Hello,

We run machine-tending cells in several hundred small factories. We own the robots in them, our own fitters repair them, and we need 3,000 a year of a new one: a six-axis collaborative robot arm on a floor stand.

It carries 5 kg, gripper included, at 850 mm reach with the tool pointing down, and repeats within 0.1 mm. Each joint turns a full turn either way, at up to 180°/s. It works beside people without a fence (ISO 10218-1, ISO/TS 15066), so nothing may hang outside it. Coolant mist and dust call for IP54.

One fitter must be able to lift the arm off its stand, so keep it under 25 kg. The stand must fit a 500 mm square, take M12 floor anchors and put the arm's foot 400 to 550 mm above the floor. We also bolt arms to existing machines: four M8 screws on a 132 mm circle, and two opposite 8 mm dowels on the same circle, 30° from a screw.

Grippers fit ISO 9409-1-50-4-M6 and plug into an eight-pin M8 socket that gives 12 or 24 V at 0.6 A. Our control box stands 5 m away. It supplies 48 V at 15 A, or 25 A for one second, and a separate 12 V safety line fused at 2 A.

If power fails the arm must hold its load, and a fitter must be able to free a joint by hand. A failed joint should be changed on site within an hour, with hand tools.

You build precision drives. We know that your assembly is bench work by a small crew, and that any tooling must suit 3,000 arms a year.

Regards,
Head of Equipment

# The design

## What the shoulder must hold

The brief's pose is the arm stretched level with the tool pointing down. I take links of 425 and 392 mm and a wrist offset of 95 mm, so the load hangs 912 mm from the shoulder axis. With estimated link masses:

9.81 × (5 × 0.912 + 8.4 × 0.21 + 2.3 × 0.62 + 1.2 × 0.82 + 1.2 × 0.91 + 0.2 × 0.91) = 98 N m

Leaning the tool outward lengthens the lever a little and makes it about 100 N m.

The first wrist joint sees the load at √(95² + 82²) = 125 mm: about 7.5 N m with the wrist's own weight. That is a thirteenth of the shoulder's load.

## How many kinds of joint

| Option | Result |
|---|---|
| One module, six times | Each wrist module weighs about 3.7 kg, not 1.2. This adds 9.81 × 2.5 × (0.82 + 0.82 + 0.91) = 63 N m at the shoulder: 163 N m in all, more than its drive can hold |
| Six tailored joints | Six sets of tools and six spares for the fitters |
| **Two modules, three of each** | 9,000 of each a year, which justifies moulds, and two spares |

Both modules are T-shaped: an output at one end, a cap at the other, and a port square to the axis. They are 116 and 76 mm across.

The forearm runs 121 mm to the side of the upper arm. With tubes of 86 and 75 mm this leaves 41 mm between them, and 121.4 − 58 − 37.5 = 26 mm beside the upper tube's flange, just above the 25 mm that a finger needs by ISO 13854. A hand needs 100 mm, and the wrist can close on the upper arm altogether, so the controller limits the elbow's force on a clamped hand to 140 N as it folds, which may slow it; that force is to be measured against ISO/TS 15066.

## A gear without backlash

A planetary gear with 3 arcminutes of play would move the tool 0.8 mm at 912 mm. I choose strain wave gears with built-in crossed roller bearings. At a ratio of 101, 180°/s asks 3,030 rpm of the motor.

| | Large joints | Small joints |
|---|---|---|
| Worst standing load | 100 N m | 7.5 N m |
| Motor, lasting / peak | 1.5 / 2.1 N m | 0.3 / 0.84 N m |
| Joint, lasting / peak | 110 / 150 N m | 11 / 28 N m, set by the gear |
| Brake slips at | about 155 N m | 24 N m |
| Grip of the flange screws | 287 N m | 83 N m |

The large joints' torques are motor torque × 101 × 0.75 = 114 and 159 N m, rounded down. The grip is ten M4 screws at 3 N m, or eight M3 at 1.3 N m, with friction of 0.15.

## Holding when power fails

A plain spring brake needs a coil that lifts its whole clamping force, 140 N here. Instead, a four-armed steel star is clamped on the motor shaft between friction linings, and a spring lifts a 5 mm pin into its path. The solenoid only pushes down that pin, against about 0.4 N, once the motor has taken the load off it.

The star slips at 0.3 × 140 N × 2 faces × 18.1 mm = 1.5 N m, so a sudden stop doesn't wreck the gear. I accept clutches from 1.3 to 2 N m; even the weakest holds 131 N m at the joint. With the gear's own friction a stop may reach about 290 N m, an estimate to be tested.

The price is a drop. The motor may turn 90° before an arm meets the pin: 0.9° at the joint. With the tool leaning outward, and shoulder, elbow and first wrist joint all dropping, the load sinks by up to (942 + 517 + 125) × 0.0156 = 25 mm. This could pinch a hand under the gripper, so each large joint's drive board carries two relays that short the motor's windings when power fails and slow the drop. The load puts at most 100 / 101 = 1 N m on the motor, which drives 8 A through the short; the contacts bear 10 A. The wrist's share is only 125 × 0.0156 = 2 mm, so its crowded boards need none. The force left on the hand is to be measured, and the shorted motor's torque and current at full speed checked against the limits of gear and contacts.

## Wires through the middle

Two full turns don't need slip rings. The wires run through a hollow axle in each joint and twist there; how many turns their strands survive is to be tested before release. The bores are lined with PTFE and sized so that the plugs pass: 13 mm clear in large joints, 7 mm in small ones. The wires leave through a channel between motor and housing wall, toward the port.

Each joint has its own drive board, so only 48 V, a data pair and the stop line pass along the arm. Three large joints at peak torque and full speed would take 3 × 150 × 3.14 / 0.75 = 1.9 kW, above the 1.2 kW that the box gives for one second, so the controller caps the sum. Six solenoids at 0.5 A would overload the 2 A line; they pull in one after another and hold at a quarter of that. With the gate drivers and 0.16 A for the six motor relays, the line bears 1.8 A at most.

## Tubes and stand

The upper tube has a 5.5 mm wall. The payload bends it by 34,300 × 271 / (69,000 × 1.13 × 10⁶) = 0.12 mrad, which is 0.08 mm at the tool; a 2 mm wall would give 0.2 mm. The forearm carries less: with 2 mm it bends by 14,100 × 278 / (69,000 × 306,000) = 0.19 mrad, or 0.05 mm at the tool.

The stand is a 438 mm column on a 400 mm floor plate. The foot's screw circle falls on the column's open slots, so a 16 mm adapter plate carries its threads.

## Materials and processes

| Pieces | Material | Process | What it asks of the shape |
|---|---|---|---|
| Housings, elbow bend | A356 | Gravity die cast round a sand core | The core forms the hollow behind each bolt ring, which a drawn core couldn't leave; seats are machined |
| Caps | PP | Injection moulded | 2 mm wall, draft along the axis |
| Output flanges, forearm end | 7075-T6 | Turned, keyholes milled | In large joints the dowels bear on only 1.5 mm: without the screws' grip, 290 N m gives 379 MPa, above 6061's yield |
| Base, tool flange, tube flanges, tubes, axles, gear adapters, heat plates, adapter plate | 6061-T6 | Turned; milled or drilled as needed | Round sections. With the upper arm upright, the tube flanges' dowels can see 290 N m too: their twelve screws need a set torque (3 N m grips 344 N m), or the flanges 7075 |
| Motor shafts, brake hubs, pins | 42CrMo4 | Turned; shafts ground, shafts and pins hardened | Stepped seats |
| Brake stars; thrust washers | C45; stainless 304 | Laser cut | Flat |
| Brake springs | Spring steel | Coiled | Fits inside the pin |
| Column; floor plate | 6063-T6; S235 | Extruded; laser cut | One constant section; flat |
| Slide rings | PTFE | Turned, slit | Springs open |
| Flat rings, forearm ring | NBR | Compression moulded | Stretches on |
| Gaskets; thermal pads | Foam; silicone | Die cut | Flat |
| Boards | FR4 | Etched, placed | Parts on one side |

Gears, frameless motors, bearings, encoders, solenoids, relays, seals and connectors are bought.

## Changing a joint

Each module is built and tested on the bench. Its hexagon screws sit in keyholes, behind a 4.7 mm gap that admits a thin open spanner. The fitter takes off the caps, unplugs the wires, rolls back the rubber ring, springs off the slide ring, loosens the screws, lifts the flange off its dowels and twists it 10° (13° on small joints). Only the upper tube's ends have ordinary socket screws.

Building runs from the floor outward: column, its two plates, base, then joint by joint to the tool flange. Plugs and caps come last.

## Check against the brief

| Target | Verdict |
|---|---|
| 5 kg | Met for brakes, with the load's centre at the tool face. Not yet shown for the shoulder's drive: it needs 100 of its lasting 110 N m on estimated masses, and the motor's heat in the closed housing must be worked out. The first wrist joint has 3.5 N m left, or 71 mm more lever. The roller bearings' tilting load is to be confirmed with the gear's maker |
| 850 mm, tool down | Met: 918 mm from the base axis |
| 0.1 mm | To be tested |
| A full turn each way | Missed at shoulder and elbow: the joints are built for it, but the shoulder would swing the elbow into the column, and the arm meets itself before the elbow folds flat. Met at the others, save for some wrist poses that the controller bars. Question to the buyer: how far must these two turn in your cells? A full turn would set the arm's links further apart sideways and add weight |
| 180°/s | To be tested under load; the power cap slows combined moves, and the force limit may slow the elbow as it folds |
| Beside people | To be tested: contact is inferred from motor current and position, without torque sensors. ISO 10218-1 asks performance level d of this force limit; with one processor per drive board, a second channel must be worked out |
| Nothing outside | Met; only the base cable leaves the foot |
| IP54 | To be tested |
| Arm under 25 kg | Met: 18.4 kg |
| Stand | Met: 400 mm across, M12 anchors, foot at 466 mm |
| Foot and tool patterns, socket | Patterns met: M8 screws and 8 mm dowels 30° apart on 132 mm, M6 on 50 mm. Eight-pin M8 socket met; its 12 or 24 V at 0.6 A to be tested |
| Box supply, 6 m cable | Safety line met with staggered brakes: 1.8 of 2 A. The 48 V peak is missed with the axes capped at 1.2 kW: at 25 A the cable loses 25² × 0.14 = 88 W and the tool takes 14 W, so the cap must come down to 1.09 kW. The lasting draw against 15 A is to be tested |
| Holds without power | Met from standstill, after a drop of up to 25 mm; the stopping distance at speed is to be tested |
| Freed by hand | Met, but the cap must come off to reach the solenoid's button, and a large joint turns only slowly until its motor, shorted by the relays, is unplugged too. The arm must be propped first, or it falls |
| Joint changed in an hour | To be tested |
| 3,000 a year, bench assembly | Processes suit it; bench hours to be tested |

Two more weak spots remain. The output encoder reads one turn only, so after a power cut the turn count relies on the brake. And the castings' 12 to 14 mm bolt rings are too heavy to feed through 3 to 4 mm walls, so the dies give them their own risers and chills; the first castings must show whether the rings come out sound.

Open points:

- Motor relays and the elbow's force limit: no arm is released before the force on a hand is measured with both.
- Range of shoulder and elbow: to be answered before the casting dies are ordered. The model that follows doesn't have their full turn.

design.py (build123d, millimetres) builds the pieces and their assembly, and ends with product, the parts list, where each made piece names the folder of its shop programs. Its other words: bodies: what moves as one, the first standing still; joins: how the copies of a body hold; joints: a tree, each at 0 in the pose drawn; stops: copies that meet at the end of a range; couples: gears, screws, belts and cables; followers: pushed along until they touch; springs: their two ends; cables: drawn only; order: each copy with the way it comes from, and how far; show: about six seconds of the product at work; stands: false if it is held, hung or bolted down; mounted: what a wall, door or bench holds; carries: the load of its use; yearly: how many are made in a year; spec: the ratings, loads, sizes and flows of such a product; drives: what moves each axis; tools: tool points with their payload. Part 1 of 3:

FILE: design.py
"""Six-axis collaborative arm, 5 kg payload and 850 mm reach, on its column."""
import math
from collections import defaultdict
from dataclasses import dataclass

from build123d import *


# ---- Axes and pose
SHOULDER_HEIGHT, UPPER_ARM, FOREARM, TOOL_REACH = 89.2, 425, 392.25, 82.3
WRIST_OFFSET = 109.15  # J5 beside J1
UPPER_RISE, FORE_RISE, WRIST_RISE = 26, -27.5, -7  # degrees above level
TOOL_LEAN, TOOL_TURN = -9, 10
RATIO = 101  # 202 teeth in the circular spline, 200 on the flexspline


@dataclass
class Size:
    """One size of joint module. Its z runs from the output face to the cap, and its port looks along +x."""
    name: str
    r: float  # barrel and port
    axis_z: float  # the port's axis
    port_x: float  # the port's face
    rim_z: float  # the slanted rim, on the axis
    rim_slant: float
    cap_z: float  # the crown, on the axis
    cap_slant: float
    cap_taper: float
    cap_crown: float
    cap_screws: dict  # angle: length
    wall: float
    screw: int  # thread of the gear, flange and port screws
    bolt_r: float
    bolt_angles: tuple  # hexagon screws in keyholes
    port_angles: tuple
    twist: float  # from a keyhole's eye to its end
    dowel: tuple  # diameter, length
    dowel_angles: tuple
    pilot_r: float
    flange_t: float
    band_z: float  # upper edge of the flat ring
    gear_r: float
    gear_z: float  # face of the circular spline
    gear_length: float
    gear_bolt_r: float
    gear_bolts: int
    gear_screw: int
    race_t: float
    brim_t: float
    mesh_r: float
    spline_r: float
    spline_t: float
    spline_bolt_r: float
    spline_bolts: int
    spline_screw: int
    adapter_t: float
    stator_r: float
    stator_length: float
    stack: float
    rotor_r: float
    rotor_seat_r: float
    cam_seat_r: float
    shaft_seal: tuple  # bore, outside, width
    front_seal: tuple
    motor_bearing: tuple
    axle_bearing: tuple
    axle_r: float
    axle_bore_r: float
    hub_r: float  # the brake star's seat
    disc_spring: tuple  # bore, outside, thickness, free height
    star_r: float  # the star's ring and its linings
    circlip: tuple  # DIN 471: groove diameter, thickness
    cord: float  # the brim's O-ring
    pin_r: float  # the brake pin's distance from the axis
    plate_r: float
    post_r: float
    post_d: float
    board_r: float
    pitch: float  # of the power and motor plugs
    plug_length: float
    motor_y: float  # the motor plug's place
    lead_window: tuple  # in the bulkhead: radius, length, width
    clamp_w: float
    wire: float

    def __post_init__(self):
        self.cap_screw_r = self.r - 4.5
        self.inside_r = self.r - self.wall
        self.nose_r = self.r - BAND_GROOVE
        self.nose_z = self.flange_t + SPANNER_GAP  # the housing's end
        self.flange_r = self.nose_r - SLIDE_LIP_T - 0.1
        self.seal_r = self.gear_r + SEAL_SHOULDER
        self.seal_end = self.band_z + OUTPUT_SEAL_W
        self.brim_z = self.gear_z + self.gear_length
        self.race_z = self.brim_z - self.brim_t - self.race_t
        self.shoulder_z = self.brim_z + self.adapter_t
        self.gear_thread = self.race_z + self.gear_screw - self.shoulder_z + THREAD_SPARE
        self.spline_thread_end = WEB_Z + self.spline_screw + THREAD_SPARE
        self.moat_z = self.shoulder_z + self.gear_thread + self.screw
        self.pot_r = self.stator_r + self.wall
        self.stator_z = self.shoulder_z + 1.5
        self.stack_z = self.stator_z + (self.stator_length - self.stack) / 2
        self.stack_end = self.stack_z + self.stack
        self.bulkhead_z = self.stator_z + self.stator_length + 1.5
        self.deck_z = self.bulkhead_z + BULKHEAD_T
        self.front_z = self.gear_z - self.motor_bearing[2]
        self.front_seal_z = self.front_z - RUNNING_GAP - self.front_seal[2]
        self.washer_z = self.bulkhead_z + self.motor_bearing[2]
        self.boss_r = self.disc_r = self.star_r + 1
        self.boss_z = self.washer_z + 2.5
        self.collar_z = self.boss_z + 1.5  # top of the brake hub's collar and of the brake pin's bush
        self.star_z = self.collar_z + LINING_T
        self.thrust_z = self.star_z + STAR_T + LINING_T
        self.hub_bore_r = self.motor_bearing[0] / 2 - 0.5
        self.clip_z = self.thrust_z + THRUST_T + self.disc_spring[2] + FITTED_CONE
        self.disc_z = self.star_z + 6.2
        self.solenoid_r = self.pin_r + ROD_OFFSET
        self.plate_z = self.disc_z + DISC_T + READER_GAP + READER_H
        self.shaft_end = self.plate_z - RUNNING_GAP
        self.board_z = self.plate_z + PLATE_T + BOARD_SEAT
        self.board_top = self.board_z + BOARD_T
        self.board_screw_r = self.plate_r - BOARD_SEAT_D / 2 - LEAD
        self.axle_end = self.board_top + MAGNET_H
        self.magnet_r = self.axle_bearing[0] / 2 + SET_SCREW_L  # board and plate lift off over it
        self.lane = 1.3 * self.wire  # from wire to wire
        self.bend = BEND * self.wire
        self.motor_lead = self.wire - 0.4
        self.drop_x = (self.pot_r + self.inside_r) / 2 - 0.25  # where wires pass the board
        self.motor_angle = math.degrees(math.asin(self.motor_y / self.drop_x))


# ---- Sizes that both modules share
LEAD = 0.5  # lead-in chamfer
EDGE_BREAK = 0.4  # round the castings' machined end faces, where a hand meets them
PILOT_PLAY, SLIP = 0.06, 0.01  # play on the radius: pilots; H7/h6 seats of gear, axle bearing and encoders
BOND, TUBE_BOND = 0.04, 0.15  # glue lines: on machined seats, in drawn tube
TIGHT, PRESS = 0.005, 0.025  # interference on the radius: seats of bearings and wave generator, press fits
RUNNING_GAP = 0.5
CLEARANCE = {2: 2.4, 3: 3.4, 4: 4.5, 8: 8.5}
PITCH = {2: 0.4, 3: 0.5, 4: 0.7, 6: 1, 8: 1.25}
TAP_DRILL = {2: 1.6, 3: 2.5, 4: 3.3, 6: 5, 8: 6.8}
THREAD_DEPTH, THREAD_SPARE = {3: 6.5, 4: 8.5, 6: 8, 8: 22}, 1.5
PILOT, PILOT_BORE, WEB_Z, SPLINE_PILOT, PORT_RING, DOWEL_PROUD = 3, 4, -1, 5, 12, 2
BULKHEAD_T, RIB_W, WAVE_WASHER_T, CAM_FLAT = 4.5, 8, 0.8, 1
CAM_SPACER_T, CAM_SPACER_LAP, CAM_OVERHANG = 1, 0.5, 0.2  # the wave generator overhangs its seat, so that the spacer bears on it
ROTOR_HUB_T, ROTOR_WEB_T, ROTOR_RIM_T = 2.5, 4, 5.5  # of a large rotor; its rim is yoke and magnets
SPANNER_GAP = 4.7  # between flange and housing, for the washer and an open spanner 4 thick
WASHER_T, HEXAGON_LENGTH = 0.5, {3: 8, 4: 10}
OUTPUT_SEAL_W, SEAL_SHOULDER, GEAR_LEAD = 8, 1, 0.3
STAR_T, STAR_ARMS, STAR_ARM_W, LINING_T, THRUST_T, HUB_FLAT, FITTED_CONE = 1.5, 4, 8, 0.5, 0.8, 0.8, 0.3
DISC_T, READER_GAP, READER_H, MAGNET_GAP, MAGNET_H, MAGNET_READER_L = 1, 0.8, 2.5, 0.5, 3, 5
SET_SCREW, SET_SCREW_L, SET_SCREW_ANGLE = 2, 2.5, 205  # the key passes between the posts, where the rim is low
PLATE_T, PAD_T, BOARD_T, BOARD_SEAT, BOARD_SEAT_D = 6, 0.6, 1.6, 0.5, 6
POST_ANGLES, POST_RECESS_D, POST_RECESS, POST_THREAD, BOARD_SCREW_ANGLES = (50, 170, 290), 6, 3.2, 8.5, (30, 150, 270)
SOLENOID_ANGLE, READER_ANGLE, READER_SCREW_Y = 120, 217, 6
SOLENOID_D, SOLENOID_H, SOLENOID_THREAD, SOLENOID_PITCH, SOLENOID_NOSE = 13, 13, 8, 0.75, 5.5
ROD_D, ROD_OFFSET, BUTTON_D, BUTTON_H = 1.5, 1.6, 4, 3  # the rod stands outside the pin's axis, clear of the star
PIN_D, PIN_LENGTH, PIN_BORE, PIN_BORE_D, PIN_TRAVEL = 5, 7, 5, 3.2, 2.5
BUSH_D, BUSH_LENGTH, BUSH_BOSS_D, COLLAR_ROOM = 8, 8, 14, 0.3
SPRING_D, SPRING_WIRE, SPRING_FREE, SPRING_COILS = 3, 0.2, 11.5, 11  # 0.23 N on the pin, 0.4 N when pushed down
SPRING_FITTED = BUSH_LENGTH + LINING_T + STAR_T - PIN_LENGTH + PIN_BORE
BEND, WIRE_H, CLAMP_T, LINER_WALL, LINER_PROUD = 3.1, 5, 3, 0.5, 0.4  # a wire's bend in diameters, its height over the board
SIGNAL_PITCH, SIGNAL_PLUG_H, BUS_PITCH, BUS_PLUG_L, POWER_Y, WRIST_POWER_Y = 1.25, 5, 1.5, 9, -4, -14.5

# ---- Rings and caps
BAND_W, SLIDE_PLAY = 4.5, 0.2
BAND_T, BAND_GROOVE, STRETCH, SLIDE_LIP_T, SLIDE_SLIT = 1.4, 0.8, 0.45, 0.6, 0.4
CROTCH = 2.2  # how closely the blend follows the mitre between barrel and port
CAP_WALL, BEAD_H, BEAD_OUT, GASKET_T, GASKET_SET = 2, 3, 1.3, 1.5, 1
CAP_SCREW, CAP_RECESS = 3, 6.6
CAP_PAD_ANGLE, CAP_PAD_W, CAP_PAD_Z, CAP_PAD_OUT = 148, 16, 84, 0.9  # the raised pad on a small cap's skirt
CAP_RIB_ANGLE, CAP_RIB_R, CAP_RIB_TOP_R = 180, 5.6, 4
CAP_SCREW_REACH, CAP_THREAD, CAP_FOOT_D, CAP_SPOT_D, CAP_SPOT = 8, 8, 5, 5.5, 1.3

# ---- Column, adapter plate and base
FLOOR_PLATE_R = 200
FLOOR_PLATE_T, ANCHOR_D, ANCHOR_R, ANCHORS, COUNTERSINK_D = 12, 13.5, 170, 4, 18.5  # M12 floor anchors
FLOOR_PLATE_EDGE = 0.5  # chamfer on every laser-cut edge
COLUMN_H = 438
COLUMN_FLATS, COLUMN_SLOTS, SLOT_W = 138, 12, 6
COLUMN_WALL, COLUMN_SCREW_R = 2.5, 57
COLUMN_SCREW_ANGLES = (0, 90, 180, 270)
ADAPTER_T = 16
COUNTERBORE_D, COUNTERBORE = 14, 9
FOOT_R, FOOT_H, FOOT_CONE_Z, FOOT_SEAT_Z, FOOT_BOLT_R = 74.5, 13.5, 16, 8, 66
FOOT_BOLT_ANGLES, FOOT_POCKET_R, FOOT_POCKET_FLARE = (45, 135, 225, 315), 7.5, 40
DOWEL_D, DOWEL_R, DOWEL_DEPTH, DOWEL_ANGLES = 8, 66, 8, (15, 195)
BASE_TURN = 90  # of the base joint's bolt circle
CABLE_D, CABLE_Z, GROMMET_D = 7.5, 6.5, 10
TIP_ROOM_D, TIP_ROOM = 9, 8  # the foot bolts' tips stand in the column's slots
EAR_CLAMP_W = 6
EARTH_R, EARTH_ANGLE, EARTH_POCKET_W, EARTH_Z, EARTH_LUG_T, LUG_LENGTH, LUG_R = 50, 165, 10, 6, 0.8, 12, 2

# ---- Tubes and elbow
UPPER_R, TUBE_FLANGE_T, TUBE_NECK, TUBE_FILLET = 43, 4, 8, 3
UPPER_WALL, SPIGOT, UPPER_PIN_D, UPPER_PIN_IN, UPPER_PIN_ANGLES = 5.5, 25, 4, 12, (0, 180)
FORE_R, FORE_COLLAR, FORE_PIN_D, FORE_PIN_IN = 37.5, 1.5, 3, 5
FORE_WALL, FORE_BORE_R, FORE_PIN_HOLE_D = 2, 31, 3.1
ELBOW_X, ELBOW_SKIRT = 60, 10
ELBOW_HOLE_D, ELBOW_HOLE_AT, ELBOW_HOLE_RISE = 11, (-51, 0, 50), 24
ELBOW_WALL = 4

# ---- Tool flange: ISO 9409-1-50-4-M6
TOOL_R, TOOL_BOSS_R, TOOL_BOSS_H, TOOL_RECESS_R, TOOL_RECESS = 37.5, 31.5, 6.5, 15.75, 6
TOOL_BOLT_R, TOOL_BOLT_ANGLES, TOOL_PIN_D, TOOL_PIN_DEPTH = 25, (45, 135, 225, 315), 6, 6.5
SOCKET_X, SOCKET_Z, SOCKET_FLAT_H, SOCKET_D, SOCKET_PITCH = 34.5, 14, 13, 8, 1
# The socket's O-ring lies on its neck in a counterbore, so its collar is tightened onto metal, with 1.5 N m
SOCKET_NECK_D, SOCKET_GLAND_D, SOCKET_MOUTH_D, SOCKET_GLAND = 7, 8.5, 9, 1.5
TOOL_FLOOR_Z, TOOL_BOARD_R, TOOL_SCREW_Y, TOOL_SPACER = 20, 26.5, 20, 3

LARGE = Size(
    "Large", r=58, axis_z=66.85, port_x=69, rim_z=103.5, rim_slant=22,
    cap_z=130, cap_slant=8, cap_taper=2.8, cap_crown=3, cap_screws={45: 16, 135: 35, 225: 35, 315: 16},
    wall=3.5, screw=4, bolt_r=51, bolt_angles=tuple(a for a in range(0, 360, 30) if a % 180),
    port_angles=tuple(range(0, 360, 30)), twist=10, dowel=(5, 10), dowel_angles=(15, 195), pilot_r=45, flange_t=3, band_z=8.5,
    gear_r=55, gear_z=15, gear_length=34, gear_bolt_r=51, gear_bolts=12, gear_screw=35, race_t=16, brim_t=3,
    mesh_r=32, spline_r=42.5, spline_t=12, spline_bolt_r=38.5, spline_bolts=16, spline_screw=35, adapter_t=4,
    stator_r=42.5, stator_length=23, stack=17, rotor_r=30, rotor_seat_r=16, cam_seat_r=14,
    shaft_seal=(30, 37, 4), front_seal=(24, 32, 4), motor_bearing=(25, 37, 7), axle_bearing=(17, 26, 5), axle_r=10, axle_bore_r=7,
    hub_r=15, disc_spring=(30.5, 46.5, 0.6, 1.5), star_r=21, circlip=(28.6, 1.5),
    cord=1.5, pin_r=27.5, plate_r=44, post_r=37, post_d=12, board_r=46,
    pitch=5, plug_length=20, motor_y=-22.5, lead_window=(35, 22, 10), clamp_w=27, wire=2.2)
SMALL = Size(
    "Small", r=38, axis_z=48.65, port_x=46, rim_z=75, rim_slant=20,
    cap_z=105.5, cap_slant=3, cap_taper=1.6, cap_crown=1.5, cap_screws={60: 25, 180: 40, 300: 25},
    wall=3, screw=3, bolt_r=32, bolt_angles=tuple(22.5 + a for a in range(0, 360, 45)),
    port_angles=tuple(22.5 + a for a in range(0, 360, 45)), twist=13, dowel=(3, 8), dowel_angles=(9, 189), pilot_r=27.5, flange_t=2, band_z=7.5,
    gear_r=35, gear_z=12, gear_length=23.5, gear_bolt_r=32, gear_bolts=8, gear_screw=30, race_t=14, brim_t=2.5,
    mesh_r=18, spline_r=25, spline_t=6.5, spline_bolt_r=22, spline_bolts=8, spline_screw=25, adapter_t=3,
    stator_r=25.5, stator_length=18, stack=10, rotor_r=15.5, rotor_seat_r=12, cam_seat_r=9.5,
    shaft_seal=(20, 26, 4), front_seal=(16, 22, 4), motor_bearing=(17, 26, 5), axle_bearing=(10, 19, 5), axle_r=6, axle_bore_r=4,
    hub_r=10, disc_spring=(20.4, 31.7, 0.35, 1.55), star_r=14, circlip=(19, 1.2),
    cord=1, pin_r=20, plate_r=28.5, post_r=24.5, post_d=7, board_r=34,
    pitch=2.5, plug_length=14, motor_y=-15.5, lead_window=(20.5, 13, 6.5), clamp_w=15, wire=1.6)

BASE_H = SHOULDER_HEIGHT - LARGE.axis_z
UPPER_SPAN = UPPER_ARM - 2 * LARGE.port_x
UPPER_LENGTH = UPPER_SPAN - 2 * TUBE_NECK
ELBOW_Z = LARGE.port_x + SMALL.axis_z + SMALL.port_x - WRIST_OFFSET
FORE_NECK = SMALL.nose_z + FORE_COLLAR
FORE_LENGTH = FOREARM - ELBOW_X - SMALL.port_x - FORE_NECK
STAND_H = FLOOR_PLATE_T + COLUMN_H + ADAPTER_T
TOOL_H = TOOL_REACH - SMALL.axis_z
ON_FLOOR = (Align.CENTER, Align.CENTER, Align.MIN)


# ---- Helpers
def tan(angle):
    return math.tan(math.radians(angle))


def polar(r, angle, *z):
    return (r * math.cos(math.radians(angle)), r * math.sin(math.radians(angle)), *z)


def circle_of(r, angles, *z):
    return [polar(r, a, *z) for a in angles]


def spaced(count):
    return [(k + 0.5) * 360 / count for k in range(count)]


def half_section(*corners):
    """The section of a round piece on XZ. A corner is (r, z), (r, z, chamfer) or (r, z, 0, radius)."""
    with BuildSketch(Plane.XZ) as section:
        with BuildLine():
            Polyline([c[:2] for c in corners], close=True)
        make_face()
        for r, z, *edge in corners:
            if edge:
                vertex = section.vertices().sort_by_distance((r, z, 0))[0]
                chamfer(vertex, edge[0]) if edge[0] else fillet(vertex, edge[1])
    return section.sketch


def ring_section(inner, outer, low, high):
    return half_section((inner, low), (outer, low), (outer, high), (inner, high))


def revolved(section):
    with BuildPart() as piece:
        revolve(section, Axis.Z)
    return piece.part


def drill_depth(d, thread_depth=None):
    return (thread_depth or THREAD_DEPTH[d]) + 2 * PITCH[d]


def tapped_hole(d, depth=None):
    """A blind thread from z = 0 down, with its drilled run-out."""
    core, tapped, drilled = TAP_DRILL[d] / 2, depth or THREAD_DEPTH[d], drill_depth(d, depth)
    return revolved(half_section((0, 0), (d / 2, 0), (d / 2, -tapped), (core, -tapped), (core, -drilled), (0, -drilled - 0.6 * core)))


def level(r, z, slant=0):
    """A ring round z that rises toward +x, as its centre and two half axes."""
    return Vector(0, 0, z), Vector(r, 0, r * tan(slant)), Vector(0, r, 0)


def upright(r, x, z, way=1, lean=0):
    """A ring round a line along x."""
    return Vector(x, 0, z), Vector(lean, 0, way * r), Vector(0, r, 0)


def blend(*rings, pull=1, sides=(1, -1)):
    """Faces that flow from the first ring to the last, tangent toward the rings between."""
    weights = [1, *[pull] * (len(rings) - 2), 1]
    return [Face.make_bezier_surface([[c + u * a, c + u * a + v * b, c + v * b] for c, u, v in rings],
                                     [[w, w * math.sqrt(0.5), w] for w in weights])
            for a in sides for b in (1, -1)]


def lid(ring):
    c, u, v = ring
    return Face(Wire([Edge.make_bezier(c + u * a, c + u * a + v * b, c + v * b, weights=[1, math.sqrt(0.5), 1])
                      for a, b in ((1, 1), (-1, 1), (-1, -1), (1, -1))]))


def closed(faces):
    return Solid(Shell(faces)).fix()


def rim_plane(m):
    return Plane((0, 0, m.rim_z), x_dir=(1, 0, tan(m.rim_slant)), z_dir=(-tan(m.rim_slant), 0, 1))


def port_plane(m):
    return Plane((m.port_x, 0, m.axis_z), x_dir=(0, 0, -1), z_dir=(1, 0, 0))


def on_rim(m, angle, above=0):
    """Where a cap screw's axis meets the rim."""
    x, y = polar(m.cap_screw_r, angle)
    return x, y, m.rim_z + x * tan(m.rim_slant) + above


def lug(r, angle, width, z=0):
    """A round end at that radius, running outward."""
    with BuildSketch(Plane.XY.offset(z)) as outline:
        SlotCenterPoint(polar(r + 5, angle), polar(r, angle), width)
    return outline.sketch


# ---- Housing
def housing_skin(m):
    """Barrel and port of one diameter, blended into a T."""
    foot, rim = level(m.r, m.band_z), level(m.r, m.rim_z, m.rim_slant)
    faces = [lid(foot), lid(rim), lid(upright(m.r, m.port_x, m.axis_z)), *blend(foot, rim, sides=(-1,))]
    for way, end in ((-1, foot), (1, rim)):
        faces += blend(upright(m.r, m.port_x, m.axis_z, way), level(m.r, m.axis_z, 45 * way), end, pull=CROTCH, sides=(1,))
    for y in (m.r, -m.r):
        cheek = [Edge.make_bezier((m.port_x, y, m.axis_z), (0, y, m.axis_z), (0, y, z), weights=[1, CROTCH, 1])
                 for z in (m.band_z, m.rim_z)]
        faces.append(Face(Wire([*cheek, Edge.make_line((0, y, m.band_z), (0, y, m.rim_z))])))
    return closed(faces)


def housing_bore_section(m, stock=0):
    """Seats of output seal, gear, stator and rear bearing, each with its shoulder"""
    seat_r = m.motor_bearing[1] / 2
    steps = [(m.gear_r, m.shoulder_z, GEAR_LEAD), (m.stator_r, m.stack_end, LEAD), (m.stator_r - 1, m.bulkhead_z),
             (seat_r, m.washer_z + WAVE_WASHER_T, LEAD), (seat_r - 2, m.boss_z + 5)]
    corners, z = [(0, 0)], 0
    if not stock:
        corners += [(m.seal_r + LEAD, 0), (m.seal_r + LEAD, m.nose_z), (m.seal_r, m.nose_z + LEAD), (m.seal_r, m.seal_end)]
        z = m.seal_end
    for r, end, *lead_in in steps:
        corners += [(r - stock, z, *lead_in), (r - stock, end - stock)]
        z = end - stock
    return half_section(*corners, (0, z))


def housing_posts(m, stock=0):
    """They carry the heat plate and lead its heat away, at 0.35 K/W in large joints and 1 K/W in small ones"""
    with BuildPart() as posts:
        with Locations(*circle_of(m.post_r, POST_ANGLES, m.bulkhead_z)):
            Cylinder(m.post_d / 2, m.plate_z + stock - m.bulkhead_z, align=ON_FLOOR)
    return posts.part


def housing_room(m, stock=0, wall_stock=0):
    """The room under the cap, and the moat round the motor pot that leads the wires to the port"""
    top, wall_r = m.cap_z + 15, m.inside_r - wall_stock
    with BuildPart() as room:
        revolve(half_section((0, m.boss_z + stock), (m.boss_r, m.boss_z + stock), (m.boss_r, m.deck_z, 0, 1.5),
                             (m.pot_r, m.deck_z), (m.pot_r, m.moat_z, 0, 2), (wall_r, m.moat_z, 0, 2),
                             (wall_r, top), (0, top)), Axis.Z)
        for angle in m.cap_screws:
            extrude(lug(m.cap_screw_r, angle, RIB_W), on_rim(m, angle, 5)[2], mode=Mode.SUBTRACT)
            extrude(lug(m.stator_r, angle, RIB_W), m.deck_z - 1.5, mode=Mode.SUBTRACT)
        add(housing_posts(m, stock), mode=Mode.SUBTRACT)
        with Locations(polar(m.pin_r, SOLENOID_ANGLE)):  # the boss that takes the brake's blow
            Cylinder(BUSH_BOSS_D / 2, m.collar_z + stock, align=ON_FLOOR, mode=Mode.SUBTRACT)
        revolve(ring_section(0, m.boss_r + COLLAR_ROOM, m.boss_z + stock, m.plate_z), Axis.Z)
        with BuildSketch(Plane.XY.offset(m.bulkhead_z - stock)):  # the window that the motor's plug passes
            with Locations(polar(m.lead_window[0], m.motor_angle)):
                SlotOverall(*m.lead_window[1:], rotation=m.motor_angle + 90)
        extrude(amount=BULKHEAD_T + stock)
    return room.part


def dowel_seats(m):
    """Two dowels clock each connection and carry its torque. Their holes, from z = 0 down"""
    with BuildPart() as seats:
        with Locations(*circle_of(m.bolt_r, m.dowel_angles, DOWEL_PROUD - m.dowel[1])):
            Cylinder(m.dowel[0] / 2, m.dowel[1], align=ON_FLOOR)
    return seats.part


def pilot_bore(m):
    """The seat for the next piece's pilot, from z = 0 down"""
    return revolved(half_section((0, 0), (m.pilot_r + LEAD, 0), (m.pilot_r, -LEAD), (m.pilot_r, -PILOT_BORE), (0, -PILOT_BORE)))


def broken_edge(r):
    """What the chamfer takes off the rim of an end face, from z = 0 down."""
    return revolved(half_section((r - EDGE_BREAK - 1, 1), (r + 1, -EDGE_BREAK - 1), (r + 1, 1)))


def port_room(m):
    """The port's cored mouth, the hollow behind its bolt ring, and the window to the moat"""
    floor_x = round(0.62 * m.r)
    with BuildPart() as room:
        with BuildSketch(port_plane(m)):
            Circle(m.pilot_r - 1)
        extrude(amount=floor_x - m.port_x)
        with BuildSketch(port_plane(m).offset(-PORT_RING)):
            Circle(m.inside_r - 0.5)
        extrude(amount=floor_x - m.port_x + PORT_RING)
        Cylinder(m.r + 0.5, m.cap_z, rotation=(0, 0, 180), align=ON_FLOOR, mode=Mode.SUBTRACT)
        with BuildSketch(Plane.YZ.offset(m.pot_r + 1)):
            with Locations((0, m.moat_z + 0.5)):
                RectangleRounded(0.9 * m.pilot_r, 0.6 * m.pilot_r, 5, align=(Align.CENTER, Align.MIN))
        extrude(amount=m.r + 1 - m.pot_r)
    return room.part


def housing(m):
    with BuildPart() as piece:
        add(housing_skin(m))
        add(housing_posts(m))
        revolve(ring_section(0, m.nose_r, m.nose_z, m.band_z), Axis.Z)
        revolve(housing_bore_section(m), Axis.Z, mode=Mode.SUBTRACT)
        add(housing_room(m), mode=Mode.SUBTRACT)
        add(port_room(m), mode=Mode.SUBTRACT)
        with Locations(-Plane.XY.offset(m.shoulder_z)), Locations(*circle_of(m.gear_bolt_r, spaced(m.gear_bolts))):
            add(tapped_hole(m.screw, m.gear_thread), mode=Mode.SUBTRACT)
        with Locations(port_plane(m)):
            add(pilot_bore(m), mode=Mode.SUBTRACT)
            add(broken_edge(m.r), mode=Mode.SUBTRACT)
            add(dowel_seats(m), mode=Mode.SUBTRACT)
            with Locations(*circle_of(m.bolt_r, m.port_angles)):
                add(tapped_hole(m.screw), mode=Mode.SUBTRACT)
        with Locations(*[on_rim(m, a, -CAP_SPOT) for a in m.cap_screws]):
            Cylinder(CAP_SPOT_D / 2, 3, align=ON_FLOOR, mode=Mode.SUBTRACT)
            add(tapped_hole(CAP_SCREW, CAP_THREAD), mode=Mode.SUBTRACT)
        with Locations(*circle_of(m.post_r, POST_ANGLES, m.plate_z)):
            add(tapped_hole(3, POST_THREAD), mode=Mode.SUBTRACT)
        with Locations(polar(m.pin_r, SOLENOID_ANGLE, m.collar_z)):
            Hole(BUSH_D / 2, BUSH_LENGTH)
    return piece.part


# ---- Cap and gasket
def cap_form(m, inset=0):
    """The cap's outside with its bead, or a face that far inside it."""
    foot = m.rim_z + GASKET_SET / math.cos(math.radians(m.rim_slant))
    top_r, top_z = m.r - m.cap_taper - inset, m.cap_z - inset
    skirt = level(m.r + 0.4 - inset, foot + (BEAD_H + 0.8 if not inset else 1), m.rim_slant)
    bead = ([level(m.r + 0.5 - inset, foot - 1, m.rim_slant)] if inset else
            [level(m.r + BEAD_OUT, foot, m.rim_slant), level(m.r + BEAD_OUT - 0.03, foot + BEAD_H, m.rim_slant)])
    corner = level(top_r, top_z - m.cap_crown, m.cap_slant)
    brow, flat = level(0.65 * top_r, top_z, m.cap_slant), level(0.25 * top_r, top_z, m.cap_slant)
    side = tuple(c + (s - c) * 0.3 for c, s in zip(corner, skirt))
    edge = tuple(c + (b - c) * 0.45 for c, b in zip(corner, brow))
    rings = [*bead, skirt, side]
    faces = [face for pair in zip(rings, rings[1:]) for face in blend(*pair)]
    return closed([lid(rings[0]), *faces, *blend(side, corner, edge), *blend(edge, brow, flat), lid(flat)])


def cap_seat(m, angle):
    return on_rim(m, angle, m.cap_screws[angle] - CAP_SCREW_REACH)


def cap_room(m):
    """The inside, with a pillar under each screw"""
    with BuildPart() as room:
        add(cap_form(m, CAP_WALL))
        for angle in m.cap_screws:
            ledge = cap_seat(m, angle)[2] - CAP_WALL
            for low, high, width in ((on_rim(m, angle, -8)[2], ledge + 1, RIB_W), (ledge, ledge + 15, CAP_RECESS + 3)):
                loft([lug(m.cap_screw_r, angle, width, low),
                      lug(m.cap_screw_r, angle, width + 2 * (high - low) * tan(0.8), high)], ruled=True, mode=Mode.SUBTRACT)
    return room.part


def cap_screw_way(m, angle):
    """The open recess for a screw's head, and the drafted hole under it."""
    x, y, seat = cap_seat(m, angle)
    depth = m.cap_screws[angle] - CAP_SCREW_REACH + CAP_SPOT
    with BuildPart() as way:
        extrude(lug(m.cap_screw_r, angle, CAP_RECESS, seat), 15, taper=-1.5)
        with Locations((x, y, seat - depth)):
            Cone(1.65, 1.65 + depth * tan(0.6), depth, align=ON_FLOOR)
    return way.part


def cap_foot(m, angle):
    """Under each pillar: it stands in the rim's spot face, takes the screw's force and sets the gasket's squeeze"""
    with BuildPart() as foot:
        with Locations(on_rim(m, angle, -CAP_SPOT)):
            Cone(CAP_FOOT_D / 2, CAP_FOOT_D / 2 + 4 * tan(1), 4, align=ON_FLOOR)
    return foot.part


def cap_outside(m):
    """On a small cap, the deep screw's pillar shows as a rib, with a raised pad beside it."""
    if m is LARGE:
        return cap_form(m)
    low, (x, y, seat) = m.rim_z - m.r * tan(m.rim_slant), cap_seat(m, CAP_RIB_ANGLE)
    with BuildPart() as outside:
        with Locations((0, 0, low)):
            Cone(m.r + CAP_PAD_OUT, m.r + CAP_PAD_OUT - (CAP_PAD_Z - low) * tan(1.5), CAP_PAD_Z - low, align=ON_FLOOR)
        with BuildSketch(Plane.XY.offset(low)):
            with Locations(polar(m.r, CAP_PAD_ANGLE)):
                Rectangle(10, CAP_PAD_W, rotation=CAP_PAD_ANGLE)
        extrude(amount=CAP_PAD_Z - low, taper=1.5, mode=Mode.INTERSECT)
        with Locations((x, y, low)):
            Cone(CAP_RIB_R, CAP_RIB_TOP_R, seat - low, align=ON_FLOOR)
        split(bisect_by=rim_plane(m).offset(GASKET_SET + 1))
        add(cap_form(m))
    return outside.part


def cap(m):
    with BuildPart() as piece:
        add(cap_outside(m))
        add(cap_room(m), mode=Mode.SUBTRACT)
        for angle in m.cap_screws:
            add(cap_foot(m, angle))
            add(cap_screw_way(m, angle), mode=Mode.SUBTRACT)
    return piece.part


def cap_gasket(m):
    """Closed-cell foam, squeezed by a third, with an eye round each screw."""
    stretch = 1 / math.cos(math.radians(m.rim_slant))
    eyes = [(x * stretch, y) for x, y in circle_of(m.cap_screw_r, m.cap_screws)]
    with BuildPart() as piece:
        with BuildSketch() as gasket:
            Ellipse((m.r + 0.8) * stretch, m.r + 0.8)
            Ellipse(m.inside_r * stretch, m.inside_r, mode=Mode.SUBTRACT)
            with Locations(*eyes):
                Circle(RIB_W / 2 + 0.8)
            fillet([v for v in gasket.vertices() if all(abs(v.Y - y) > 0.01 for y in (0, *(y for _, y in eyes)))], 2)
            with Locations(*eyes):
                Circle(CAP_SPOT_D / 2, mode=Mode.SUBTRACT)
        extrude(amount=GASKET_T)
    return piece.part


# ---- Rings over the spanner gap
def slide_ring_section(m):
    bore, outside, shoulder, top = m.nose_r - SLIDE_LIP_T, m.r - SLIDE_PLAY, m.band_z - BAND_W, m.nose_z - SLIDE_PLAY
    return half_section((bore, SLIDE_PLAY), (outside, SLIDE_PLAY), (outside, shoulder), (m.nose_r, shoulder), (m.nose_r, top), (bore, top))


def slide_ring(m):
    with BuildPart() as piece:
        revolve(slide_ring_section(m), Axis.Z)
        with Locations((m.r, 0)):  # slit, to be sprung on when the hexagon screws are tight
            Box(10, SLIDE_SLIT, m.nose_z, align=ON_FLOOR, mode=Mode.SUBTRACT)
    return piece.part


def flat_ring_section(m):
    """At its free size; it is stretched onto the housing's nose and the slide ring's lip."""
    bore = m.nose_r - STRETCH
    return ring_section(bore, bore + BAND_T, m.band_z - BAND_W, m.band_z)


# ---- Output flange and hollow axle
def eye_d(m):
    return 2 * m.screw + 1


def dowel_slip_d(m):
    return m.dowel[0] + 3 * SLIP


def keyholes(m):
    """The hexagon heads pass through the eyes; a short twist takes them to the slots' ends, and the flange drops onto the dowels."""
    with BuildSketch() as holes:
        for angle in m.bolt_angles:
            SlotArc(Edge.make_circle(m.bolt_r, start_angle=angle, end_angle=angle + m.twist), CLEARANCE[m.screw])
        with Locations(*circle_of(m.bolt_r, [a + m.twist for a in m.bolt_angles])):
            Circle(eye_d(m) / 2)
        with Locations(*circle_of(m.bolt_r, m.dowel_angles)):
            Circle(dowel_slip_d(m) / 2)
    return holes.sketch


def output_flange_section(m):
    bore, seat, lip = m.axle_bearing[0] / 2, m.motor_bearing[1] / 2, m.gear_z + SPLINE_PILOT
    return half_section(
        (bore, WEB_Z), (m.spline_r + 0.5, WEB_Z), (m.spline_r + 0.5, -PILOT), (m.pilot_r - PILOT_PLAY, -PILOT, LEAD),
        (m.pilot_r - PILOT_PLAY, 0), (m.flange_r, 0, 0.3), (m.flange_r, m.flange_t, 0.3), (m.pilot_r, m.flange_t),
        (m.pilot_r, lip, 1), (m.spline_r, lip, LEAD), (m.spline_r, m.gear_z), (seat, m.gear_z, LEAD), (seat, m.front_z),
        (m.front_seal[1] / 2, m.front_z, LEAD), (m.front_seal[1] / 2, m.front_seal_z), (bore, m.front_seal_z, 0.3))


def output_flange(m):
    with BuildPart() as piece:
        revolve(output_flange_section(m), Axis.Z)
        extrude(keyholes(m), m.flange_t, mode=Mode.SUBTRACT)
        with Locations(*circle_of(m.spline_bolt_r, spaced(m.spline_bolts))):
            Hole(CLEARANCE[m.screw] / 2)
    return piece.part


def axle_section(m):
    seat = m.axle_bearing[0] / 2
    return half_section(
        (m.axle_bore_r, WEB_Z, 0.4), (seat - BOND, WEB_Z, 0.3), (seat - BOND, m.front_seal_z), (m.axle_r, m.front_seal_z),
        (m.axle_r, m.plate_z), (seat - SLIP, m.plate_z), (seat - SLIP, m.axle_end, 0.3), (m.axle_bore_r, m.axle_end, 0.4))


# ---- Motor shaft and gear adapter
def cam_start(m):
    return m.gear_z + CAM_SPACER_T + CAM_OVERHANG


def cam_end(m):
    return m.gear_z + m.spline_t + 6


def shaft_seats(m):
    """The ground seats: radius, start and end."""
    journal, hub_z = m.motor_bearing[0] / 2 + TIGHT, m.washer_z - 0.3
    return {"front seal": (m.front_seal[0] / 2, m.front_seal_z + RUNNING_GAP, m.front_z), "front bearing": (journal, m.front_z, cam_start(m)),
            "cam": (m.cam_seat_r + TIGHT, cam_start(m), cam_end(m)), "seal": (m.shaft_seal[0] / 2, cam_end(m), m.stator_z),
            "rear bearing": (journal, m.bulkhead_z, hub_z), "hub": (m.hub_bore_r + PRESS, hub_z, m.disc_z - LEAD),
            "disc": (m.hub_bore_r - SLIP, m.disc_z - LEAD, m.shaft_end)}


def motor_shaft_section(m, stock=0):
    """stock: what is left on the seats for grinding."""
    seats, bore, rotor = shaft_seats(m), m.axle_r + RUNNING_GAP, m.rotor_seat_r - BOND
    nose, journal, cam, seal, _, hub, disc = (r + stock for r, _, _ in seats.values())
    start, (_, hub_z, hub_end) = seats["front seal"][1], seats["hub"]
    return half_section(
        (bore, start), (nose, start, LEAD), (nose, m.front_z), (journal, m.front_z, 0.2), (journal, cam_start(m)), (cam, cam_start(m), 0.3),
        (cam, cam_end(m)), (seal, cam_end(m), 0.2), (seal, m.stator_z), (rotor, m.stator_z, LEAD), (rotor, m.stack_end + 1),
        (m.rotor_seat_r + 1, m.stack_end + 1), (m.rotor_seat_r + 1, m.stack_end + 3), (m.cam_seat_r, m.stack_end + 3),
        (m.cam_seat_r, m.bulkhead_z), (journal, m.bulkhead_z), (journal, hub_z - LEAD), (hub, hub_z), (hub, hub_end - LEAD),
        (disc, hub_end), (disc, m.shaft_end, LEAD), (bore, m.shaft_end))


def motor_shaft(m):
    with BuildPart() as piece:
        revolve(motor_shaft_section(m), Axis.Z)
        with Locations((m.cam_seat_r - CAM_FLAT, 0, cam_start(m))):  # the flat that drives the wave generator
            Box(5, 20, cam_end(m) - cam_start(m), align=(Align.MIN, Align.CENTER, Align.MIN), mode=Mode.SUBTRACT)
    return piece.part


def gear_adapter_section(m):
    bore, outside, width = m.shaft_seal
    return half_section(
        (bore / 2 + 1, m.brim_z - 2.5), (outside / 2 + 2.5, m.brim_z - 2.5, LEAD), (outside / 2 + 2.5, m.brim_z),
        (m.gear_r - PILOT_PLAY, m.brim_z, 0.3), (m.gear_r - PILOT_PLAY, m.shoulder_z, LEAD), (outside / 2, m.shoulder_z, LEAD),
        (outside / 2, m.shoulder_z - width), (bore / 2 + 1, m.shoulder_z - width))


def gear_adapter(m):
    with BuildPart() as piece:
        revolve(gear_adapter_section(m), Axis.Z)
        with Locations(*circle_of(m.gear_bolt_r, spaced(m.gear_bolts))):
            Hole(CLEARANCE[m.screw] / 2)
    return piece.part


# ---- Brake
# One disc spring clamps the star between two linings, through a thrust washer that a flat keys to the hub: 140 N in large
# joints, 33 N in small ones. At a friction of 0.3 it slips at 1.5 and 0.24 N m: 155 and 24 N m at the joint, against 100 and 7.5
# of load, and 220 and 35 with the gear's own friction. Each clutch is tried with a torque gauge and passes from 1.3 to 2 and
# from 0.2 to 0.32 N m, so the gears see 290 and 46 N m at most, of the 369 and 70 that they bear for a moment.
def hub_groove(m):
    """Root radius, lower edge and width of the circlip's groove, DIN 471. The land over it is short, as it bears 140 N at most."""
    return m.circlip[0] / 2, m.clip_z - 0.1, round(m.circlip[1] + 0.1, 1)


def brake_hub_section(m):
    neck = m.cam_seat_r + 0.3
    return half_section(
        (m.hub_bore_r, m.washer_z, 0.3), (neck, m.washer_z), (neck, m.collar_z - 1), (m.star_r, m.collar_z - 1), (m.star_r, m.collar_z),
        (m.hub_r, m.collar_z), (m.hub_r, m.disc_z, 0.3), (m.hub_bore_r, m.disc_z))


def brake_hub(m):
    root, low, width = hub_groove(m)
    with BuildPart() as piece:
        revolve(brake_hub_section(m), Axis.Z)
        revolve(ring_section(root, m.hub_r + 1, low, low + width), Axis.Z, mode=Mode.SUBTRACT)
        with Locations((m.hub_r - HUB_FLAT, 0, m.star_z + STAR_T)):  # the flat that drives the thrust washer
            Box(5, 20, 10, align=(Align.MIN, Align.CENTER, Align.MIN), mode=Mode.SUBTRACT)
    return piece.part


def star_bore_r(m):
    return m.hub_r + 0.15


def brake_star(m):
    """It is light, as the pin stops it dead: 0.2 J and about 2.8 kN in a large joint at full speed."""
    with BuildPart() as piece:
        with BuildSketch() as star:
            Circle(m.star_r)
            with PolarLocations(0, STAR_ARMS):
                Rectangle(m.r, STAR_ARM_W, align=(Align.MIN, Align.CENTER))
            with Locations(Rot(0, 0, 180 / STAR_ARMS)):
                Circle(m.pin_r, mode=Mode.INTERSECT)
            fillet(star.vertices().sort_by_distance((0, 0, 0))[:2 * STAR_ARMS], 2)
            fillet(star.vertices().sort_by_distance((0, 0, 0))[-2 * STAR_ARMS:], 0.4)
            Circle(star_bore_r(m), mode=Mode.SUBTRACT)
        extrude(amount=STAR_T)
    return piece.part


def thrust_washer_r(m):
    return m.disc_spring[1] / 2 + 0.25


def thrust_washer(m):
    with BuildSketch() as bore:
        Circle(star_bore_r(m))
        split(bisect_by=Plane.YZ.offset(star_bore_r(m) - HUB_FLAT), keep=Keep.BOTTOM)
    with BuildPart() as piece:
        Cylinder(thrust_washer_r(m), THRUST_T, align=ON_FLOOR)
        extrude(bore.sketch, THRUST_T, mode=Mode.SUBTRACT)
    return piece.part


def brake_pin_section():
    """A cup over its spring. It slides in a hardened bush in the housing, and stands 2 out of it into the star's path."""
    r = PIN_D / 2 - 0.04
    return half_section((PIN_BORE_D / 2, 0), (r, 0, 0.3), (r, PIN_LENGTH, 0.2), (0, PIN_LENGTH), (0, PIN_BORE), (PIN_BORE_D / 2, PIN_BORE))


def make_brake_pin():
    return revolved(brake_pin_section())


def make_brake_spring():
    return revolved(ring_section(SPRING_D / 2 - SPRING_WIRE, SPRING_D / 2, 0, SPRING_FITTED))


# ---- Heat sink plate, pad and drive board
def reader_screws(m):
    return [tuple(Vector(m.disc_r + 5, y).rotate(Axis.Z, READER_ANGLE))[:2] for y in (-READER_SCREW_Y, READER_SCREW_Y)]


def board_screws(m, *z):
    return circle_of(m.board_screw_r, BOARD_SCREW_ANGLES, *z)


def heat_plate_section(m, top=PLATE_T):
    seat = m.axle_bearing[1] / 2  # H7: the axle's bearing floats in it
    return half_section((seat, 0, 0.3), (m.plate_r, 0, 0.3), (m.plate_r, top), (seat, top))


def heat_plate(m):
    with BuildPart() as piece:
        revolve(heat_plate_section(m), Axis.Z)
        with Locations(*board_screws(m, PLATE_T)):  # the board's seats set the thermal pad's squeeze
            Cylinder(BOARD_SEAT_D / 2, BOARD_SEAT, align=ON_FLOOR)
            Hole(3 / 2)
        with Locations(*circle_of(m.post_r, POST_ANGLES, PLATE_T)):
            CounterBoreHole(CLEARANCE[3] / 2, POST_RECESS_D / 2, POST_RECESS)
        with Locations(polar(m.solenoid_r, SOLENOID_ANGLE)):
            Hole(SOLENOID_THREAD / 2)
        with Locations(*reader_screws(m)):
            Hole(2 / 2)
    return piece.part


def solenoid_notch(m):
    with BuildSketch() as notch:
        SlotCenterPoint(polar(m.board_r, SOLENOID_ANGLE), polar(m.solenoid_r, SOLENOID_ANGLE), SOLENOID_D + 1)
    return notch.sketch


def thermal_pad(m):
    with BuildPart() as piece:
        with BuildSketch():
            Circle(m.plate_r + 0.5)
            Circle(m.axle_bearing[1] / 2, mode=Mode.SUBTRACT)
            for angle in BOARD_SCREW_ANGLES:
                add(lug(m.board_screw_r, angle, BOARD_SEAT_D + 0.5), mode=Mode.SUBTRACT)
            add(solenoid_notch(m), mode=Mode.SUBTRACT)
        extrude(amount=PAD_T)
    return piece.part


def drive_board(m):
    with BuildPart() as piece:
        with BuildSketch():
            Circle(m.board_r)
            Circle(m.magnet_r + MAGNET_GAP, mode=Mode.SUBTRACT)
            with Locations(*board_screws(m)):
                Circle(3.2 / 2, mode=Mode.SUBTRACT)
            with Locations(polar(m.solenoid_r, SOLENOID_ANGLE)):
                Circle((SOLENOID_D + 1) / 2, mode=Mode.SUBTRACT)
            with Locations(*circle_of(m.cap_screw_r, [*m.cap_screws, READER_ANGLE])):  # for the cap's pillars and a lead
                Circle(5, mode=Mode.SUBTRACT)
            for angle in (0, m.motor_angle):  # the wires pass these flats
                with Locations(polar(m.plate_r + 1, angle)):
                    Rectangle(20, 2 * m.r, angle, align=(Align.MIN, Align.CENTER), mode=Mode.SUBTRACT)
        extrude(amount=BOARD_T)
    return piece.part


def motor_drop(m, pole):
    """Where a motor lead comes up past the board."""
    y = m.motor_y + (pole - 1) * m.pitch
    return math.sqrt(m.drop_x ** 2 - y ** 2), y


def harness_places(m, side, clamp_x):
    """A wire clamp and, behind it, the mouths of the power and bus plugs. They look toward +x."""
    mouth, way = clamp_x - CLAMP_T / 2 - 0.5, 1 if side == "port" else -1
    return {f"{side} clamp": (clamp_x, 0, 0), f"{side} power": (mouth, way * POWER_Y, 0), f"{side} bus": (mouth, way * (m.pitch + BUS_PITCH), 0)}


def board_places(m):
    """x, y and turn of the plugs, the clamps, the relays and the output encoder's reader; a plug's poles lie along its own y."""
    x, y = polar(m.solenoid_r, SOLENOID_ANGLE)
    at = {**harness_places(m, "port", m.drop_x - m.bend - CLAMP_T / 2), **harness_places(m, "axle", -m.magnet_r - CLAMP_T),
          "motor": (motor_drop(m, 0)[0] - BEND * m.motor_lead, m.motor_y, 0), "brake": (x + SOLENOID_D / 2 + 4, y, 0),
          "encoder": (*polar(m.drop_x - 8, READER_ANGLE), READER_ANGLE), "reader": (0, m.magnet_r + MAGNET_GAP + MAGNET_READER_L / 2, 90)}
    if m is LARGE:  # the fused outlet through which the elbow feeds the wrists
        at |= {"wrist power": (at["axle power"][0], -WRIST_POWER_Y, 0), "axle clamp": (at["axle clamp"][0], -POWER_Y, 0)}
        at |= {"first relay": (8, 25, 0), "second relay": (23.5, 25, 0)}  # without power they short the motor, which slows the drop
    return at


def board_piece(m, use):
    named = {"wrist power": "Small power plug", "brake": "Signal plug", "encoder": "Encoder plug", "socket": "Tool plug", "reader": "Magnet reader",
             "power": f"{m.name} power plug", "motor": f"{m.name} motor plug", "clamp": f"{m.name} wire clamp", "bus": "Bus plug",
             "relay": "Motor relay"}
    return named.get(use) or named[use.split()[-1]]


# ---- The made pieces of the two modules
def make_large_housing(): return housing(LARGE)
def make_small_housing(): return housing(SMALL)
def make_large_cap(): return cap(LARGE)
def make_small_cap(): return cap(SMALL)
def make_large_cap_gasket(): return cap_gasket(LARGE)
def make_small_cap_gasket(): return cap_gasket(SMALL)
def make_large_slide_ring(): return slide_ring(LARGE)
def make_small_slide_ring(): return slide_ring(SMALL)
def make_large_flat_ring(): return revolved(flat_ring_section(LARGE))
def make_small_flat_ring(): return revolved(flat_ring_section(SMALL))
def make_large_output_flange(): return output_flange(LARGE)
def make_small_output_flange(): return output_flange(SMALL)
def make_large_hollow_axle(): return revolved(axle_section(LARGE))
def make_small_hollow_axle(): return revolved(axle_section(SMALL))
def make_large_motor_shaft(): return motor_shaft(LARGE)
def make_small_motor_shaft(): return motor_shaft(SMALL)
def make_large_gear_adapter(): return gear_adapter(LARGE)
def make_small_gear_adapter(): return gear_adapter(SMALL)
def make_large_brake_hub(): return brake_hub(LARGE)
def make_small_brake_hub(): return brake_hub(SMALL)
def make_large_brake_star(): return brake_star(LARGE)
def make_small_brake_star(): return brake_star(SMALL)
def make_large_thrust_washer(): return thrust_washer(LARGE)
def make_small_thrust_washer(): return thrust_washer(SMALL)
def make_large_heat_plate(): return heat_plate(LARGE)
def make_small_heat_plate(): return heat_plate(SMALL)
def make_large_thermal_pad(): return thermal_pad(LARGE)
def make_small_thermal_pad(): return thermal_pad(SMALL)
def make_large_drive_board(): return drive_board(LARGE)
def make_small_drive_board(): return drive_board(SMALL)


# ---- Column, adapter plate and base
def make_floor_plate():
    with BuildPart() as piece:
        Cylinder(FLOOR_PLATE_R, FLOOR_PLATE_T, align=ON_FLOOR)
        with Locations(*circle_of(ANCHOR_R, spaced(ANCHORS))):
            Hole(ANCHOR_D / 2)
        chamfer(piece.edges().filter_by(GeomType.CIRCLE), FLOOR_PLATE_EDGE)
        with Locations(-Plane.XY), Locations(*circle_of(COLUMN_SCREW_R, COLUMN_SCREW_ANGLES)):
            CounterSinkHole(CLEARANCE[8] / 2, COUNTERSINK_D / 2, counter_sink_angle=90)
    return piece.part


def column_outlines():
    """The twelve-sided profile with a T-slot in each face, and its hollow."""
    face, slot = COLUMN_FLATS / 2, SLOT_W / 2
    half = [(face, slot), (face - COLUMN_WALL, slot), (face - COLUMN_WALL, slot + 3), (face - 8, slot + 3)]
    side = [(face, -face * tan(180 / COLUMN_SLOTS)), *[(x, -y) for x, y in half], *half[::-1]]
    back = [(face - 3, slot + 3 + COLUMN_WALL), (face - 8 - COLUMN_WALL, slot + 3 + COLUMN_WALL)]
    boss = [(COLUMN_SCREW_R - 3, -7.5), (COLUMN_SCREW_R - 7.5, -3), (COLUMN_SCREW_R - 7.5, 3), (COLUMN_SCREW_R - 3, 7.5)]

    def turned(points, angle):
        return [tuple(Vector(p).rotate(Axis.Z, angle))[:2] for p in points]

    outline, hollow, step = [], [], 180 / COLUMN_SLOTS
    for angle in spaced(COLUMN_SLOTS):
        outline += turned(side, angle)
        before, after = turned(back[::-1], angle - 2 * step), turned([(x, -y) for x, y in back], angle)
        if angle - step in COLUMN_SCREW_ANGLES:
            hollow += [before[0], *turned(boss, angle - step), after[1]]
        else:
            hollow += [*before, polar((face - 3) / math.cos(math.radians(step)), angle - step), *after]
    return outline, hollow

def make_column():
    outline, hollow = column_outlines()
    with BuildPart() as piece:
        with BuildSketch():
            Polygon(*outline, align=None)
            Polygon(*hollow, align=None, mode=Mode.SUBTRACT)
        extrude(amount=COLUMN_H)
        with Locations(Plane.XY.offset(COLUMN_H), -Plane.XY), Locations(*circle_of(COLUMN_SCREW_R, COLUMN_SCREW_ANGLES)):
            add(tapped_hole(8), mode=Mode.SUBTRACT)
        with Locations(*circle_of(FOOT_BOLT_R, FOOT_BOLT_ANGLES, COLUMN_H)):
            tip_r = TIP_ROOM_D / 2
            add(revolved(half_section((0, 0), (tip_r, 0), (tip_r, -TIP_ROOM), (0, -TIP_ROOM - 0.6 * tip_r))), mode=Mode.SUBTRACT)
    return piece.part


def adapter_plate_section():
    return half_section((0, 0), (FOOT_R, 0, LEAD), (FOOT_R, ADAPTER_T, LEAD), (0, ADAPTER_T))


def make_adapter_plate():
    with BuildPart() as piece:
        revolve(adapter_plate_section(), Axis.Z)
        with Locations(*circle_of(COLUMN_SCREW_R, COLUMN_SCREW_ANGLES, ADAPTER_T)):
            CounterBoreHole(CLEARANCE[8] / 2, COUNTERBORE_D / 2, COUNTERBORE)
        with Locations(*circle_of(FOOT_BOLT_R, FOOT_BOLT_ANGLES)):
            Hole(8 / 2)
        with Locations(*circle_of(DOWEL_R, DOWEL_ANGLES, ADAPTER_T)):
            Hole(DOWEL_D / 2, DOWEL_DEPTH)
    return piece.part


def base_section():
    m = LARGE
    return half_section((m.pilot_r, 0, LEAD), (FOOT_R, 0, LEAD), (FOOT_R, FOOT_H, 1), (m.r, FOOT_CONE_Z, 0, 2),
                        (m.r, BASE_H, LEAD), (m.pilot_r, BASE_H, LEAD))


def foot_pocket():
    """The flared pocket round a foot bolt on +x: its far corner and the point where its side leaves the round."""
    x, y = polar(FOOT_POCKET_R, 90 + FOOT_POCKET_FLARE)
    run_x, run_y = polar(20, FOOT_POCKET_FLARE)
    return (FOOT_BOLT_R + x + run_x, y + run_y), (FOOT_BOLT_R + x, y)


def make_base():
    (far_x, far_y), (near_x, near_y) = foot_pocket()
    with BuildSketch() as pocket:
        with BuildLine():
            Polyline((near_x, -near_y), (far_x, -far_y), (far_x, far_y), (near_x, near_y))
            ThreePointArc((near_x, near_y), (FOOT_BOLT_R - FOOT_POCKET_R, 0), (near_x, -near_y))
        make_face()
    with BuildPart() as piece:
        revolve(base_section(), Axis.Z)
        with BuildSketch(Plane.XY.offset(FOOT_SEAT_Z)):
            for angle in FOOT_BOLT_ANGLES:
                add(pocket.sketch, rotation=angle)
        extrude(amount=BASE_H, mode=Mode.SUBTRACT)
        with Locations(*circle_of(FOOT_BOLT_R, FOOT_BOLT_ANGLES)):
            Hole(CLEARANCE[8] / 2)
        with Locations(*circle_of(DOWEL_R, DOWEL_ANGLES)):
            Hole(DOWEL_D / 2 + 0.01, DOWEL_DEPTH)
        with Locations(*circle_of(LARGE.bolt_r, [a + BASE_TURN for a in LARGE.bolt_angles], BASE_H)):
            add(tapped_hole(LARGE.screw), mode=Mode.SUBTRACT)
        with Locations(Pos(0, 0, BASE_H) * Rot(0, 0, BASE_TURN)):
            add(dowel_seats(LARGE), mode=Mode.SUBTRACT)
        with BuildSketch():  # the earth lug's pocket
            SlotCenterPoint(polar(LARGE.pilot_r - 5, EARTH_ANGLE), polar(EARTH_R, EARTH_ANGLE), EARTH_POCKET_W)
        extrude(amount=EARTH_Z, mode=Mode.SUBTRACT)
        with Locations(Plane(polar(EARTH_R, EARTH_ANGLE, EARTH_Z), z_dir=(0, 0, -1))):
            add(tapped_hole(4), mode=Mode.SUBTRACT)
        with Locations(Plane((0, -FOOT_R, CABLE_Z), z_dir=(0, -1, 0))):
            Hole(GROMMET_D / 2, FOOT_R)
    return piece.part


# ---- Upper arm
def tube_flange_section():
    m, spigot = LARGE, UPPER_R - UPPER_WALL - TUBE_BOND
    bore = UPPER_R - 2 * UPPER_WALL
    return half_section(
        (bore, -PILOT, 1), (m.pilot_r - PILOT_PLAY, -PILOT, LEAD), (m.pilot_r - PILOT_PLAY, 0), (m.r, 0, 0.3), (m.r, TUBE_FLANGE_T, 1),
        (UPPER_R, TUBE_FLANGE_T, 0, TUBE_FILLET), (UPPER_R, TUBE_NECK), (spigot, TUBE_NECK),
        (spigot, TUBE_NECK + SPIGOT, 1), (bore, TUBE_NECK + SPIGOT, LEAD))


def make_tube_flange():
    with BuildPart() as piece:
        revolve(tube_flange_section(), Axis.Z)
        with Locations(*circle_of(LARGE.bolt_r, LARGE.port_angles)):
            Hole(CLEARANCE[LARGE.screw] / 2)
        with Locations(*circle_of(LARGE.bolt_r, LARGE.dowel_angles)):
            Hole(dowel_slip_d(LARGE) / 2, DOWEL_PROUD + 1)
        with Locations(Plane((0, 0, TUBE_NECK + UPPER_PIN_IN), z_dir=polar(1, UPPER_PIN_ANGLES[0], 0))):
            Hole(UPPER_PIN_D / 2)
    return piece.part


def upper_tube_section():
    bore = UPPER_R - UPPER_WALL
    return half_section((bore, 0, LEAD), (UPPER_R, 0), (UPPER_R, UPPER_LENGTH), (bore, UPPER_LENGTH, LEAD))


# Reamed cross pins set the elbow's axis parallel to the shoulder's while the glue cures, and back the glue up
UPPER_PINS = [(angle, z) for z in (UPPER_PIN_IN, UPPER_LENGTH - UPPER_PIN_IN) for angle in UPPER_PIN_ANGLES]


def make_upper_tube():
    with BuildPart() as piece:
        revolve(upper_tube_section(), Axis.Z)
        with Locations(*[Plane(polar(UPPER_R, a, z), z_dir=polar(1, a, 0)) for a, z in UPPER_PINS]):
            Hole(UPPER_PIN_D / 2, 2 * UPPER_WALL)
    return piece.part


# ---- Forearm
def elbow_form(inset=0):
    """A quarter bend that narrows from the large joint to the forearm, or a face that far inside it."""
    big, small = LARGE.r - inset, SMALL.r - inset
    face, skirt, end = level(big, 0), level(big, ELBOW_SKIRT), upright(small, ELBOW_X, ELBOW_Z, -1)
    shoulder, throat = level(big, 39, -22), upright(small, 12, ELBOW_Z, -1, lean=46 - inset)
    return closed([lid(face), *blend(face, skirt), *blend(skirt, shoulder, throat, end), lid(end)])


def elbow_plane(x):
    return Plane((x, 0, ELBOW_Z), x_dir=(0, 1, 0), z_dir=(1, 0, 0))


def elbow_hole_plane():
    return Plane(ELBOW_HOLE_AT, x_dir=(0, 1, 0), z_dir=(-1, 0, tan(ELBOW_HOLE_RISE)))


def elbow_room():
    """The way for the wires, behind a bolt ring like a housing's port"""
    with BuildPart() as room:
        add(elbow_form(ELBOW_WALL))
        split(bisect_by=Plane.XY.offset(PORT_RING))
        split(bisect_by=elbow_plane(ELBOW_X - 4), keep=Keep.BOTTOM)
        Cylinder(LARGE.pilot_r - 1, 2 * PORT_RING + 2)
        with Locations(elbow_plane(ELBOW_X - 5)):
            Cylinder(FORE_BORE_R, SPIGOT + 20, align=ON_FLOOR)
    return room.part
